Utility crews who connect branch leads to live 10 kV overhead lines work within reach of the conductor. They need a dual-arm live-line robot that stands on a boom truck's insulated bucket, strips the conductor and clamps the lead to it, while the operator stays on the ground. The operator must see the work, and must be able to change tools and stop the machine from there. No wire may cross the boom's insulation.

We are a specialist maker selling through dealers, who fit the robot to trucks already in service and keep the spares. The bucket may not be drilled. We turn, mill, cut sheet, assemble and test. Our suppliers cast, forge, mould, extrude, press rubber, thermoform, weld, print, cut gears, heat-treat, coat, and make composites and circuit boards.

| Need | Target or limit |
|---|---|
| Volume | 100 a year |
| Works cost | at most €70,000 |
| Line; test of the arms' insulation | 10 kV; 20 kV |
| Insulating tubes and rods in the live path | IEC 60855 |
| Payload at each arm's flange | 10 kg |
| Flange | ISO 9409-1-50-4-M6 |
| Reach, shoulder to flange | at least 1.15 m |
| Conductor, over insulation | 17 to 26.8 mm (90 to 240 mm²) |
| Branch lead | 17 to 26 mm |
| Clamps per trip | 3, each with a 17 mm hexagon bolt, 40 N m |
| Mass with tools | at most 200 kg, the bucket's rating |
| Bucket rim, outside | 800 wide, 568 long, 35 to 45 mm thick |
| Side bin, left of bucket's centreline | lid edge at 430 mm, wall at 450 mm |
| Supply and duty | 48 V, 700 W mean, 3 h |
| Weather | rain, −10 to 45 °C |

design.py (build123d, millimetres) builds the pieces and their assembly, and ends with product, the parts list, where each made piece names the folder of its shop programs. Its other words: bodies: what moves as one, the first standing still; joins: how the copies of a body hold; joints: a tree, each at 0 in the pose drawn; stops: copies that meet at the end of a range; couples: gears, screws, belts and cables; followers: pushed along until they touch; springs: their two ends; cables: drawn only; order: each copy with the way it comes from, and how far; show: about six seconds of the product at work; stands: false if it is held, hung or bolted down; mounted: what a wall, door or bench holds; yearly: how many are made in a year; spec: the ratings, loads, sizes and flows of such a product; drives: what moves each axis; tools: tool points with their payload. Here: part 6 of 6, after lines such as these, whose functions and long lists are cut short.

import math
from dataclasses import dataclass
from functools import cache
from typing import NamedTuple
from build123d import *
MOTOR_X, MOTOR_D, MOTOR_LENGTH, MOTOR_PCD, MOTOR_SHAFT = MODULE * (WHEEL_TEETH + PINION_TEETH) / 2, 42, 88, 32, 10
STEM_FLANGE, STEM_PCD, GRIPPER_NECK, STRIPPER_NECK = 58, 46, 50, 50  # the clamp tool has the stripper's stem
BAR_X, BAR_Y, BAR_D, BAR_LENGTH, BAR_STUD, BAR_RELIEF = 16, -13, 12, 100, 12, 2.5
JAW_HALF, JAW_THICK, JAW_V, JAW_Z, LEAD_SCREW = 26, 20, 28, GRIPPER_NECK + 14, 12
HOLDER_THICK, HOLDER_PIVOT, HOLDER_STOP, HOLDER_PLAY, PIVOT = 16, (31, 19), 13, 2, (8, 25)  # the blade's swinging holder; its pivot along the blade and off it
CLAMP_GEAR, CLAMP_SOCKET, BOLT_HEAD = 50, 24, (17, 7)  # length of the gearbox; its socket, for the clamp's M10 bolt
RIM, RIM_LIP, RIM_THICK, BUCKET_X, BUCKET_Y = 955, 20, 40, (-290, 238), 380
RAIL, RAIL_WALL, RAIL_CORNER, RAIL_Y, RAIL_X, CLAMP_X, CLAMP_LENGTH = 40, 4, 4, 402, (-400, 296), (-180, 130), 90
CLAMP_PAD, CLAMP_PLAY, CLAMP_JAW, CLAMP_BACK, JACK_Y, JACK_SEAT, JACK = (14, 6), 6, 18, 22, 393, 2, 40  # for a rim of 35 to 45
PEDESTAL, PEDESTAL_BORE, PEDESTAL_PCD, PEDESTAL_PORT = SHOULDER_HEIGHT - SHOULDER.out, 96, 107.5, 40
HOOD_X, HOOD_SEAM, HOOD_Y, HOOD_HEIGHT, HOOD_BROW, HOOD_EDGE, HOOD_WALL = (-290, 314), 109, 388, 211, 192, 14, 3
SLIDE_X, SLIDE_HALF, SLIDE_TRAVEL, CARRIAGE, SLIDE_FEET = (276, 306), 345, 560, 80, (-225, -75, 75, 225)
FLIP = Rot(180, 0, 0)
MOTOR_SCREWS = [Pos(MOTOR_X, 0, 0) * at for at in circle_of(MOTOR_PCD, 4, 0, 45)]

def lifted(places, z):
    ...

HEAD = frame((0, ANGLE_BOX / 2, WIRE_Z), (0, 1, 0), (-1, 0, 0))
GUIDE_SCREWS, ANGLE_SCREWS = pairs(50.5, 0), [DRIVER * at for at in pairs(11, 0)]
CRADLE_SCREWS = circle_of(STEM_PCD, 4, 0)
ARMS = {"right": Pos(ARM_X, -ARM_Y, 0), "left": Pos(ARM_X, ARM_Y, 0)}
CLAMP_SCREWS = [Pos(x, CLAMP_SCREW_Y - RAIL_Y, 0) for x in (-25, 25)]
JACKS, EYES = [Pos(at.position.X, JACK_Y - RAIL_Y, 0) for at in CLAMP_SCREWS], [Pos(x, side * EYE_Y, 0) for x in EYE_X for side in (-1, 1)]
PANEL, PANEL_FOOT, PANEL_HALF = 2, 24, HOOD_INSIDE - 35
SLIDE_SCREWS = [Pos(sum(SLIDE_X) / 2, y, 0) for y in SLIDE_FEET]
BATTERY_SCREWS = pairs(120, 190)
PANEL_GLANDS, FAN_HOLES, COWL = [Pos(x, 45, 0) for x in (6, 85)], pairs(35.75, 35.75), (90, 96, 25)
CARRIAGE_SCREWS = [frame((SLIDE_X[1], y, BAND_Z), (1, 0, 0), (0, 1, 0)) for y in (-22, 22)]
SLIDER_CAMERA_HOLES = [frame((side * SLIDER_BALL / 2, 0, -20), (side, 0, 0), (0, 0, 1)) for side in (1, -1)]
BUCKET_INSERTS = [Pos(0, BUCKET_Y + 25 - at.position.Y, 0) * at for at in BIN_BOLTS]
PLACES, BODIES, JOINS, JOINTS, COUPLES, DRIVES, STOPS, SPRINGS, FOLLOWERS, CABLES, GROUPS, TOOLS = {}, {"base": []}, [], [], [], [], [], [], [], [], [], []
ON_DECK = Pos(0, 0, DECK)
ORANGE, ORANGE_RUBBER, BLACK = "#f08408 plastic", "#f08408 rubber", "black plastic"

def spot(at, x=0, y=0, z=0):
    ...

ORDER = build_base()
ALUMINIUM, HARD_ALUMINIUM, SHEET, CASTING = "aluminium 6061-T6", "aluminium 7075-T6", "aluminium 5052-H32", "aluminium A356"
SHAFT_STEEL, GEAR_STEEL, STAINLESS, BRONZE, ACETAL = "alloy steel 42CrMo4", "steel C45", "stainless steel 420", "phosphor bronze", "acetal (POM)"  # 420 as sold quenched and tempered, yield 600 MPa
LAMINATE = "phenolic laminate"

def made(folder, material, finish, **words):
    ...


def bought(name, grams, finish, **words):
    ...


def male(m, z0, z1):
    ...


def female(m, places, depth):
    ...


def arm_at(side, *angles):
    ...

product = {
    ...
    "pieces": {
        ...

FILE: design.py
        "Rod bearing outer ring": {"bought": "BEARING 6002"},
        "Tool gearmotor": bought("brushless servo motor 24 V 100 W, 42 mm, with planetary gearhead 5 N m, multi-turn absolute encoder and driver", 640, "steel", threads=female(4, [Pos(-MOTOR_X, 0, 0) * at * FLIP for at in MOTOR_SCREWS], 9)),
        "Tool gearmotor shaft": bought("brushless servo motor 24 V 100 W, 42 mm, with planetary gearhead 5 N m, multi-turn absolute encoder and driver", 20, "steel"),
        "Wrist camera": bought("sealed panel camera 12 V 1 W with Ethernet, 130 degree lens and two LED lamps, 84 x 40", 40, "dark grey plastic"),
        "Hose gland": bought("hose gland M16 x 1.5, polyamide", 9, ORANGE, material="PA6", threads=male(16, 0, -8)),
        "Gripper stem": made("gripper_stem", ALUMINIUM, "aluminium"),
        "Stripper stem": made("stripper_stem", ALUMINIUM, "aluminium"),
        "Clamp tool stem": made("stripper_stem", ALUMINIUM, "aluminium"),
        "Lead screw": made("lead_screw", STAINLESS, "steel", threads=male(LEAD_SCREW, GRIPPER_NECK + BAR_LENGTH - 0.2, GRIPPER_NECK + 9)),
        "Stripper spindle": made("stripper_spindle", STAINLESS, "steel"),
        "Clamp tool spindle": made("stripper_spindle", STAINLESS, "steel"),
        "Guide bar": made("guide_bar", STAINLESS, "steel", threads=male(8, -BAR_RELIEF, -BAR_STUD)),
        "Fixed jaw": made("fixed_jaw", ALUMINIUM, "aluminium"),
        "Moving jaw": made("moving_jaw", BRONZE, "bronze", threads=female(LEAD_SCREW, [Pos(0, 0, JAW_THICK)], JAW_THICK)),
        "Angle gearbox": bought("spiral bevel gearbox 2:1, size 44, hollow input", 230, "aluminium", threads=female(4, [Pos(0, 0, -STRIPPER_NECK) * HEAD * at for at in ANGLE_SCREWS], 9)),
        "Angle gearbox input": bought("spiral bevel gearbox 2:1, size 44, hollow input", 15, "steel"),
        "Angle gearbox output": bought("spiral bevel gearbox 2:1, size 44, hollow input", 40, "steel"),
        "Stripper frame": made("stripper_frame", ALUMINIUM, "aluminium"),
        "Stripper lid": made("stripper_lid", ALUMINIUM, "aluminium"),
        "Stripper pinion": made("stripper_pinion", GEAR_STEEL, "blackened steel"),
        "Stripper idler": made("stripper_idler", GEAR_STEEL, "blackened steel"),
        "Idler bush": bought("oil-filled sintered bronze bush 6 x 9 x 12", 3, "bronze", material="sintered bronze"),
        "Key 2x10": bought("parallel key DIN 6885 A 2 x 2 x 10", 0.3, "steel", material="steel C45"),
        "Key 3x10": bought("parallel key DIN 6885 A 3 x 3 x 10", 0.6, "steel", material="steel C45"),
        "Key 5x10": bought("parallel key DIN 6885 A 5 x 5 x 10", 1.7, "steel", material="steel C45"),
        "Washer screw M5x20": bought("socket cap screw M5 x 20 with captive washer, DIN 6900", 6, "zinc steel", material="bolt steel 23MnB4", threads=male(5, 0, -19)),
        "Washer screw M6x16": bought("socket cap screw M6 x 16 with captive washer, DIN 6900", 6, "zinc steel", material="bolt steel 23MnB4", threads=male(6, 0, -14.4)),
        "Washer screw M8x70": bought("socket cap screw M8 x 70 with captive washer, DIN 6900", 34, "zinc steel", material="bolt steel 23MnB4", threads=male(8, -40, -68.4)),
        "Slotted wheel": made("slotted_wheel", GEAR_STEEL, "blackened steel"),
        "Cutter head": made("cutter_head", ALUMINIUM, "aluminium"),
        "Blade": made("blade", "tool steel O1", "blackened steel"),
        "Blade holder": made("blade_holder", HARD_ALUMINIUM, "aluminium"),
        "Blade spring": made("blade_spring", "stainless steel 304", "steel"),
        "Shoulder screw 8x25": bought("shoulder screw ISO 7379 8 x 25, M6, 12.9", 17, "blackened steel", material="alloy steel 42CrMo4", threads=male(6, -PIVOT[1], -PIVOT[1] - 11)),
        "Cutter cover": made("cutter_cover", "PA12", BLACK),
        "Wire guide": made("wire_guide", "PA12", BLACK),
        "Spring plunger M8": bought("spring plunger GN 615.3 M8 x 16 with ball, 18 to 31 N, stainless, with thread lock patch", 4, "steel", threads=male(8, 0, -16)),
        "Spring plunger M12": bought("spring plunger GN 615.3 M12 x 22 with ball, 59 to 108 N, stainless, with thread lock patch", 13, "steel", threads=male(12, 0, -22)),
        "Wheel detent": bought("spring plunger GN 615.3 M8 x 16 with ball, 18 to 31 N, stainless, with thread lock patch", 3.6, "steel", threads=male(8, 0, -16)),
        "Wheel detent ball": bought("spring plunger GN 615.3 M8 x 16 with ball, 18 to 31 N, stainless, with thread lock patch", 0.4, "steel"),
        "Seal screw M3x8": bought("self-sealing socket cap screw M3 x 8, stainless, with an O-ring under its head", 0.7, "steel", material="stainless steel 304", threads=male(3, 0, -8)),
        "Cable bush": bought("nylon cable bush 16 x 19.9 x 15", 2, BLACK, material="PA6"),
        "Clamp gearbox": bought("planetary gearbox 9:1, 58 mm, 45 N m, hollow input, 17 mm socket", 520, "aluminium", threads=female(4, lifted(CRADLE_SCREWS, CLAMP_GEAR), 12)),
        "Clamp gearbox input": bought("planetary gearbox 9:1, 58 mm, 45 N m, hollow input, 17 mm socket", 15, "steel"),
        "Clamp gearbox output": bought("planetary gearbox 9:1, 58 mm, 45 N m, hollow input, 17 mm socket", 110, "steel"),
        "Clamp cradle": made("clamp_cradle", ALUMINIUM, "aluminium"),
        "Bail": made("bail", "stainless steel 304", "steel"),
        "Line clamp": bought("parallel groove line clamp 10 kV, 90 to 240 mm2, M10 drive bolt 40 N m, with insulating hood", 500, BLACK, prop=True),
        "Deck": made("deck", ALUMINIUM, "black paint"),
        "Pedestal": made("pedestal", ALUMINIUM, "aluminium"),
        "Right rail": made("right_rail", ALUMINIUM, "aluminium"),
        "Left rail": made("left_rail", ALUMINIUM, "aluminium"),
        "Front rail": made("front_rail", ALUMINIUM, "aluminium"),
        "Rim clamp": made("rim_clamp", ALUMINIUM, "aluminium", threads=female(8, lifted(CLAMP_SCREWS, RAIL - RAIL_WALL), 20) + female(8, lifted(JACKS, -RIM_THICK - CLAMP_PAD[1] - CLAMP_PLAY), CLAMP_JAW)),
        "Rim pad": made("rim_pad", ALUMINIUM, "aluminium"),
        "Eye bolt": bought("lifting eye bolt DIN 580 M10, 230 kg", 110, "zinc steel", material="steel C45", threads=male(10, 0, -17)),
        "Battery hanger": made("battery_hanger", LAMINATE, "#c9c27a plastic"),
        "Battery tray": made("battery_tray", SHEET, "aluminium"),
        "Battery": bought("lithium iron phosphate battery 48 V 50 Ah in a metal case with sealed sockets, IP67, with protection, thermistors, 80 A fuse, key input and fused charge port", 24000, "#27496d paint", threads=female(6, [at * FLIP for at in BATTERY_SCREWS], 14)),
        "Arm controller": bought("arm controller 48 V 40 A peak, with input fuse, inrush limiter, 60 V braking chopper, two stop inputs, CAN FD master and 24 V tool output", 4200, "grey paint"),
        "Computer": bought("fanless industrial computer 24 V 60 W with Ethernet switch and 12 V camera ports", 2100, "dark grey paint"),
        "Converter": bought("DC converter 48 V to 24 V 10 A, with input fuse", 600, "aluminium"),
        "Contactor": bought("DC contactor 100 A with mirror contact, coil 24 V 4 W", 400, BLACK),
        "Safety relay": bought("safety relay 24 V 2 W, two channels, monitored manual reset, feedback loop, three force-guided NO contacts 6 A", 280, "yellow plastic"),
        "Braking resistor": bought("braking resistor 2.2 ohm 100 W, aluminium housed", 120, "brass"),
        "Tool supply": bought("isolating converter 24 V 150 W with a 12 V camera output, optically isolated CAN FD and Ethernet ports, tested at 20 kV", 450, BLACK),
        "Radio": bought("wireless bridge with safety stop receiver, two stop relays and a momentary reset relay, 24 V 10 W, IP67", 1100, "light grey plastic"),
        "Stop board": made("stop_board", "FR4", "green"),
        "Front hood": made("front_hood", "ASA", ORANGE),
        "Rear hood": made("rear_hood", "ASA", ORANGE),
        "Hood block": made("hood_block", "ASA", ORANGE),
        "Seam bow": made("seam_bow", "ASA", ORANGE),
        "Rear bow": made("rear_bow", "ASA", ORANGE),
        "Hood seal": bought("self-adhesive EPDM foam tape 20 x 5, closed cell", 18, "black rubber", material="foam"),
        "Slot cover": made("slot_cover", "PA12", ORANGE),
        "Hood latch": bought("flush quarter-turn latch with a folding lever, 70 x 20, M16 barrel, polyamide", 12, "#b8b4a0 plastic", material="PA6-GF30", threads=male(16, 0, -12)),
        "Latch cam": bought("ring nut and cam of the quarter-turn latch, polyamide", 12, BLACK, material="PA6-GF30", threads=female(16, [Pos(0, 0, -HOOD_WALL)], 10)),
        "Elbow gland": bought("swivel elbow hose gland M16 x 1.5, polyamide", 18, ORANGE, material="PA6", threads=male(16, 0, -8)),
        "Front band": made("front_band", "ASA", BLACK),
        "Rear panel": made("rear_panel", SHEET, "black paint"),
        "Stop button": bought("emergency stop mushroom head, 22 mm", 30, "red plastic", threads=male(22, 0, -14)),
        "Stop contacts": bought("emergency stop switch block, two NC contacts 24 V 3 A, with ring nut", 30, BLACK, threads=female(22, [Pos(0, 0, -PANEL)], 13.5)),
        "Gland nut": bought("lock nut M16 x 1.5, polyamide", 2, BLACK, material="PA6", threads=female(16, [Pos(0, 0, 5)], 5)),
        "Cable gland": bought("cable gland M16 x 1.5 with strain relief, 4 to 8 mm, polyamide", 9, BLACK, material="PA6", threads=male(16, 0, -8)),
        "Key switch": bought("key switch head, 22 mm, two positions", 40, "chrome", threads=male(22, 0, -14)),
        "Key contacts": bought("switch block, one NO contact 60 V 1 A, with ring nut", 25, BLACK, threads=female(22, [Pos(0, 0, -PANEL)], 13.5)),
        "Reset button": bought("flush push button head, 22 mm", 20, "blue plastic", threads=male(22, 0, -14)),
        "Isolator handle": bought("lockable rotary handle of the battery isolator, 22 mm", 50, "red plastic", threads=male(22, 0, -14)),
        "Isolator": bought("battery isolator switch 60 V 125 A, with ring nut", 210, BLACK, threads=female(22, [Pos(0, 0, -PANEL)], 13.5)),
        "Rain cowl": bought("rain cowl with filter mat for an 80 mm fan, IP55", 60, BLACK, threads=female(4, [at * FLIP for at in FAN_HOLES], 10)),
        "Charge socket": bought("charge socket 60 V 20 A, two poles, with screw cap, IP67", 35, BLACK, threads=male(22, 0, -14)),
        "Socket nut": bought("lock nut M22 x 1.5, polyamide", 3, BLACK, material="PA6", threads=female(22, [Pos(0, 0, 5)], 5)),
        "Fan": bought("fan 80 mm, 24 V 3 W, IP55", 85, BLACK),
        "Camera axis": bought("belt-driven linear actuator, stroke 560, with 24 V 40 W servo motor, encoder and inner cable chain", 2300, "black paint", threads=female(6, [at * FLIP for at in SLIDE_SCREWS], 14)),

        "Camera axis carriage": bought("belt-driven linear actuator, stroke 560, with 24 V 40 W servo motor, encoder and inner cable chain", 200, "black paint", threads=female(4, CARRIAGE_SCREWS, 14)),
        "Slider housing": made("slider_housing", ACETAL, BLACK),
        "Slider spacer": made("slider_spacer", ACETAL, BLACK),
        "Slider camera": bought("pan and tilt ball camera 12 V 6 W", 420, "#15181f plastic", threads=female(4, SLIDER_CAMERA_HOLES, 12)),
        "Dome bracket": made("dome_bracket", ACETAL, BLACK),
        "Dome ring": made("dome_ring", ACETAL, ORANGE),
        "Dome camera": bought("dome camera 12 V 4 W, IP66", 260, "#3a3d42 plastic"),
        "Rack strut": made("rack_strut", LAMINATE, BLACK),
        "Rack plate": made("rack_plate", ALUMINIUM, "aluminium"),
        "Release ramp": made("release_ramp", ALUMINIUM, "aluminium"),
        "Dock": made("dock", ACETAL, BLACK),
        "Dock catch": made("dock_catch", "stainless steel 304", "steel"),
        "Catch block": made("catch_block", ALUMINIUM, "aluminium"),
        "Catch spring": made("catch_spring", "stainless steel 304", "steel"),
        "Post foot": made("post_foot", ALUMINIUM, "black paint"),
        "Sensor post": made("sensor_post", LAMINATE, ORANGE),
        "Sensor neck": made("sensor_neck", ALUMINIUM, "aluminium"),
        "Sensor tray": made("sensor_tray", "PA12", ORANGE),
        "Sensor lid": made("sensor_lid", "PA12", ORANGE),
        "Sensor band": made("sensor_band", ACETAL, BLACK),
        "Positioning antenna": bought("satellite positioning antenna with receiver, 12 V 1 W", 140, BLACK),
        "Scanner mast": made("scanner_mast", ALUMINIUM, "white paint"),
        "Laser scanner": bought("3D laser scanner 12 V 9 W, IP67", 520, "white plastic"),
        "Bucket": bought("insulated glass-fibre bucket of a boom truck, rated 200 kg", 38000, "#e6e6e0 paint", threads=female(8, BUCKET_INSERTS, 22)),
        "Side bin": bought("glass-fibre side bin of a boom truck", 12000, "#e6e6e0 paint"),
        "Cap screw M3x8": {"bought": "ISO4762 M3x8", "finish": "zinc steel"},
        "Cap screw M3x20": {"bought": "ISO4762 M3x20", "finish": "zinc steel"},
        "Cap screw M3x25": {"bought": "ISO4762 M3x25", "finish": "zinc steel"},
        "Cap screw M3x30": {"bought": "ISO4762 M3x30", "finish": "zinc steel"},
        "Cap screw M4x10": {"bought": "ISO4762 M4x10", "finish": "zinc steel"},
        "Cap screw M4x16": {"bought": "ISO4762 M4x16", "finish": "zinc steel"},
        "Cap screw M4x25": {"bought": "ISO4762 M4x25", "finish": "zinc steel"},
        "Cap screw M4x35": {"bought": "ISO4762 M4x35", "finish": "zinc steel"},
        "Cap screw M4x50": {"bought": "ISO4762 M4x50", "finish": "zinc steel"},
        "Cap screw M5x12": {"bought": "ISO4762 M5x12", "finish": "zinc steel"},
        "Cap screw M5x16": {"bought": "ISO4762 M5x16", "finish": "zinc steel"},
        "Cap screw M5x20": {"bought": "ISO4762 M5x20", "finish": "zinc steel"},
        "Cap screw M5x25": {"bought": "ISO4762 M5x25", "finish": "zinc steel"},
        "Cap screw M5x40": {"bought": "ISO4762 M5x40", "finish": "zinc steel"},
        "Cap screw M5x50": {"bought": "ISO4762 M5x50", "finish": "zinc steel"},
        "Cap screw M6x12": {"bought": "ISO4762 M6x12", "finish": "zinc steel"},
        "Cap screw M6x16": {"bought": "ISO4762 M6x16", "finish": "zinc steel"},
        "Cap screw M6x25": {"bought": "ISO4762 M6x25", "finish": "zinc steel"},
        "Cap screw M6x30": {"bought": "ISO4762 M6x30", "finish": "zinc steel"},
        "Cap screw M8x25": {"bought": "ISO4762 M8x25", "finish": "zinc steel"},
        "Cap screw M8x30": {"bought": "ISO4762 M8x30", "finish": "zinc steel"},
        "Cap screw M8x35": {"bought": "ISO4762 M8x35", "finish": "zinc steel"},
        "Hex screw M8x40": {"bought": "ISO4017 M8x40", "finish": "zinc steel"},
        "Countersunk screw M4x12": {"bought": "ISO10642 M4x12", "finish": "zinc steel"},
        "Countersunk screw M4x16": {"bought": "ISO10642 M4x16", "finish": "zinc steel"},
        "Countersunk screw M4x25": {"bought": "ISO10642 M4x25", "finish": "zinc steel"},
        "Countersunk screw M5x12": {"bought": "ISO10642 M5x12", "finish": "zinc steel"},
        "Countersunk screw M5x16": {"bought": "ISO10642 M5x16", "finish": "zinc steel"},
        "Set screw M8x16": {"bought": "ISO4026 M8x16", "finish": "zinc steel"},
        "Jam nut M8": {"bought": "ISO4035 M8", "finish": "zinc steel"},
        "Dowel 3x10": {"bought": "ISO2338 3x10"},
        "Dowel 4x20": {"bought": "ISO2338 4x20"},
        "Dowel 6x16": {"bought": "ISO2338 6x16"},
        "Dowel 6x24": {"bought": "ISO2338 6x24"},
        "Dowel 6x30": {"bought": "ISO2338 6x30"},
        "Nylon screw M4x8": bought("nylon pan head screw M4 x 8", 0.3, ORANGE, material="PA6", threads=male(4, 0, -8)),
        "Nylon screw M4x10": bought("nylon pan head screw M4 x 10", 0.3, BLACK, material="PA6", threads=male(4, 0, -10)),
        "Nylon screw M4x12": bought("nylon pan head screw M4 x 12", 0.3, ORANGE, material="PA6", threads=male(4, 0, -12)),
        "Standoff M3x20": bought("brass hexagon standoff M3 x 20, male and female", 4, "brass", material="brass C360", threads=male(3, 0, -8) + female(3, [Pos(0, 0, 20)], 8)),
        "Standoff M3x25": bought("brass hexagon standoff M3 x 25, male and female", 5, "brass", material="brass C360", threads=male(3, 0, -8) + female(3, [Pos(0, 0, 25)], 8)),
        "Standoff M3x30": bought("brass hexagon standoff M3 x 30, male and female", 6, "brass", material="brass C360", threads=male(3, 0, -8) + female(3, [Pos(0, 0, 30)], 8)),
        "Tapping screw 3.9x16": {"bought": "TAPPING 3.9x16"},
        "Tapping screw 3.9x30": {"bought": "TAPPING 3.9x30"},
        "Tapping screw 3.9x45": {"bought": "TAPPING 3.9x45"},
    },
    "bodies": BODIES,
    # Steel screws in metal threads have a locking patch; pressed dowels and keyed gears are set with retaining compound
    "joins": JOINS,
    # A bare joint has no stop and could turn twice round; an arm's ranges are those that its controller allows with the hose on
    "joints": JOINTS,
    "stops": STOPS,
    "couples": COUPLES,
    "followers": FOLLOWERS,
    "springs": SPRINGS,
    # The rod gives 5.5 N m rated and 13 at peak. The controller allows 1.2 N m for the gripper (480 N at the jaw, 66 mm in 13 s),
    # 3 N m for the stripper (14 N m at the blade, 39 turns a minute) and up to the rated torque for a clamp's bolt (through 9:1, 45 N m).
    # The stripper's detent keeps its slot open while it is docked or picked up; from there the tool motor's absolute encoder counts the wheel's turns
    "drives": DRIVES,
    # An arm is rated at its flange. Its 10 kg are drive, rod and tool (6 to 7 kg) and up to 3 kg in the tool, 705 mm further out. Stretched out level
    # with the rod in line, shoulder, elbow and wrist 1 then bear about 300, 160 and 57 N m, and 240, 120 and 34 with the tool empty; the windings' thermistors limit how long,
    # and the controller closes the brakes whenever an arm stands still
    "tools": TOOLS,
    # Rails:
    #   48 V, 80 A peak: battery, through its fuse, the isolator on the rear panel and two contactors in series, to both arm controllers (16 mm2 red, black return)
    #   48 V, 6 A: isolator to the converter, which has a 10 A fuse (two cores of 1.5 mm2)
    #   58 V, 20 A: charge socket to the battery's fused charge port; the key switch opens and shuts the battery's output
    #   48 V, 40 A peak: each arm controller, through its fuse and inrush limiter, to its arm; above 60 V its chopper burns what the arm brakes in a resistor
    #   24 V, 10 A: converter to computer (2.5 A) and stop board (3 A, of which 2 A are the camera axis's)
    #   24 V, 6 A: each arm controller, through an isolating tool supply, to its tool motor; 12 V, 4 A: computer to cameras, antennas and scanner
    # Loads and inputs:
    #   each joint's motor (lead of 7, 6 or 4 mm: three cores of 2.5, 1.5 or 0.75 mm2 and the winding's thermistor) and brake (2 mm lead): the drive board
    #   under its cap, which reads both encoder rings by its own heads and bears 20, 14 or 6 A rated in the motor and 33, 22 or 12 A at peak
    #   drive boards: one cable of 48 V and CAN FD from the arm controller, from board to board through the cable tubes (4, 2.5 and 1.5 mm2)
    #   tool motor and wrist camera: tool supply, through the orange hose; no wire bridges the wrist pad to the arm or the deck. Over its optical links the
    #   tool supply passes the motor's CAN FD on to the arm controller, in their 24 V cable, and the camera's Ethernet to the computer, in a cable of its own
    #   camera axis: its own driver, supplied through a contact of the safety relay; computer for the bus and, through the axis's chain, the slider camera
    #   dome cameras, positioning antennas, laser scanner, radio and arm controllers: one data cable each to the computer
    #   stop button and the radio's stop relays: in series on both channels of the safety relay, which feeds the contactors' coils, the controllers'
    #   stop inputs and the camera axis; without 48 V the brakes close. It closes again only on the reset button or, beside that, the radio's reset relay,
    #   which the operator works from the ground, and only if both contactors have opened; radio and computer stay on through a stop
    #   fan and radio supply: fused outputs of the stop board
    "cables": CABLES,
    "order": ORDER,
    "show": [
        {"move": {**arm_at("right", 0, -40, 60, -20, 0, 0), "camera slide": -280}, "seconds": 1.3},
        {"move": {**arm_at("right", 14, -85, 86, -108, 22, -50), **arm_at("left", -21, -23, 6, 35, -27, 40), "camera slide": -SLIDE_TRAVEL}, "seconds": 1.3},
        {"move": {**arm_at("left", -21, 1, -36, 53, -27, 40), "right tool motor": 1200}, "seconds": 1},
        {"move": {"left tool motor": 2400, "right tool motor": 3600}, "seconds": 2, "steady": True},
        {"move": {**arm_at("right", 30, -96, 108, -119, 22, -50), "left tool motor": 3696, "camera slide": -330}, "seconds": 1.2}],
    "stands": False,
    "mounted": ["Bucket-1"],
    "spec": {"grams": 168600 + 50000,
             "volts": 48, "watts": 700, "run_hours": 3, "use": "vehicle, outdoor", "celsius": [-10, 45],
             "loads": [{"on": f"Pedestal-{k}", "newtons": 480, "way": [0, 0, -1], "at": spot(ON_DECK * arm, z=PEDESTAL)} for k, arm in enumerate(ARMS.values(), 1)]
             + [{"joint": f"{side} shoulder", "newton_metres": 372} for side in ARMS]},
}
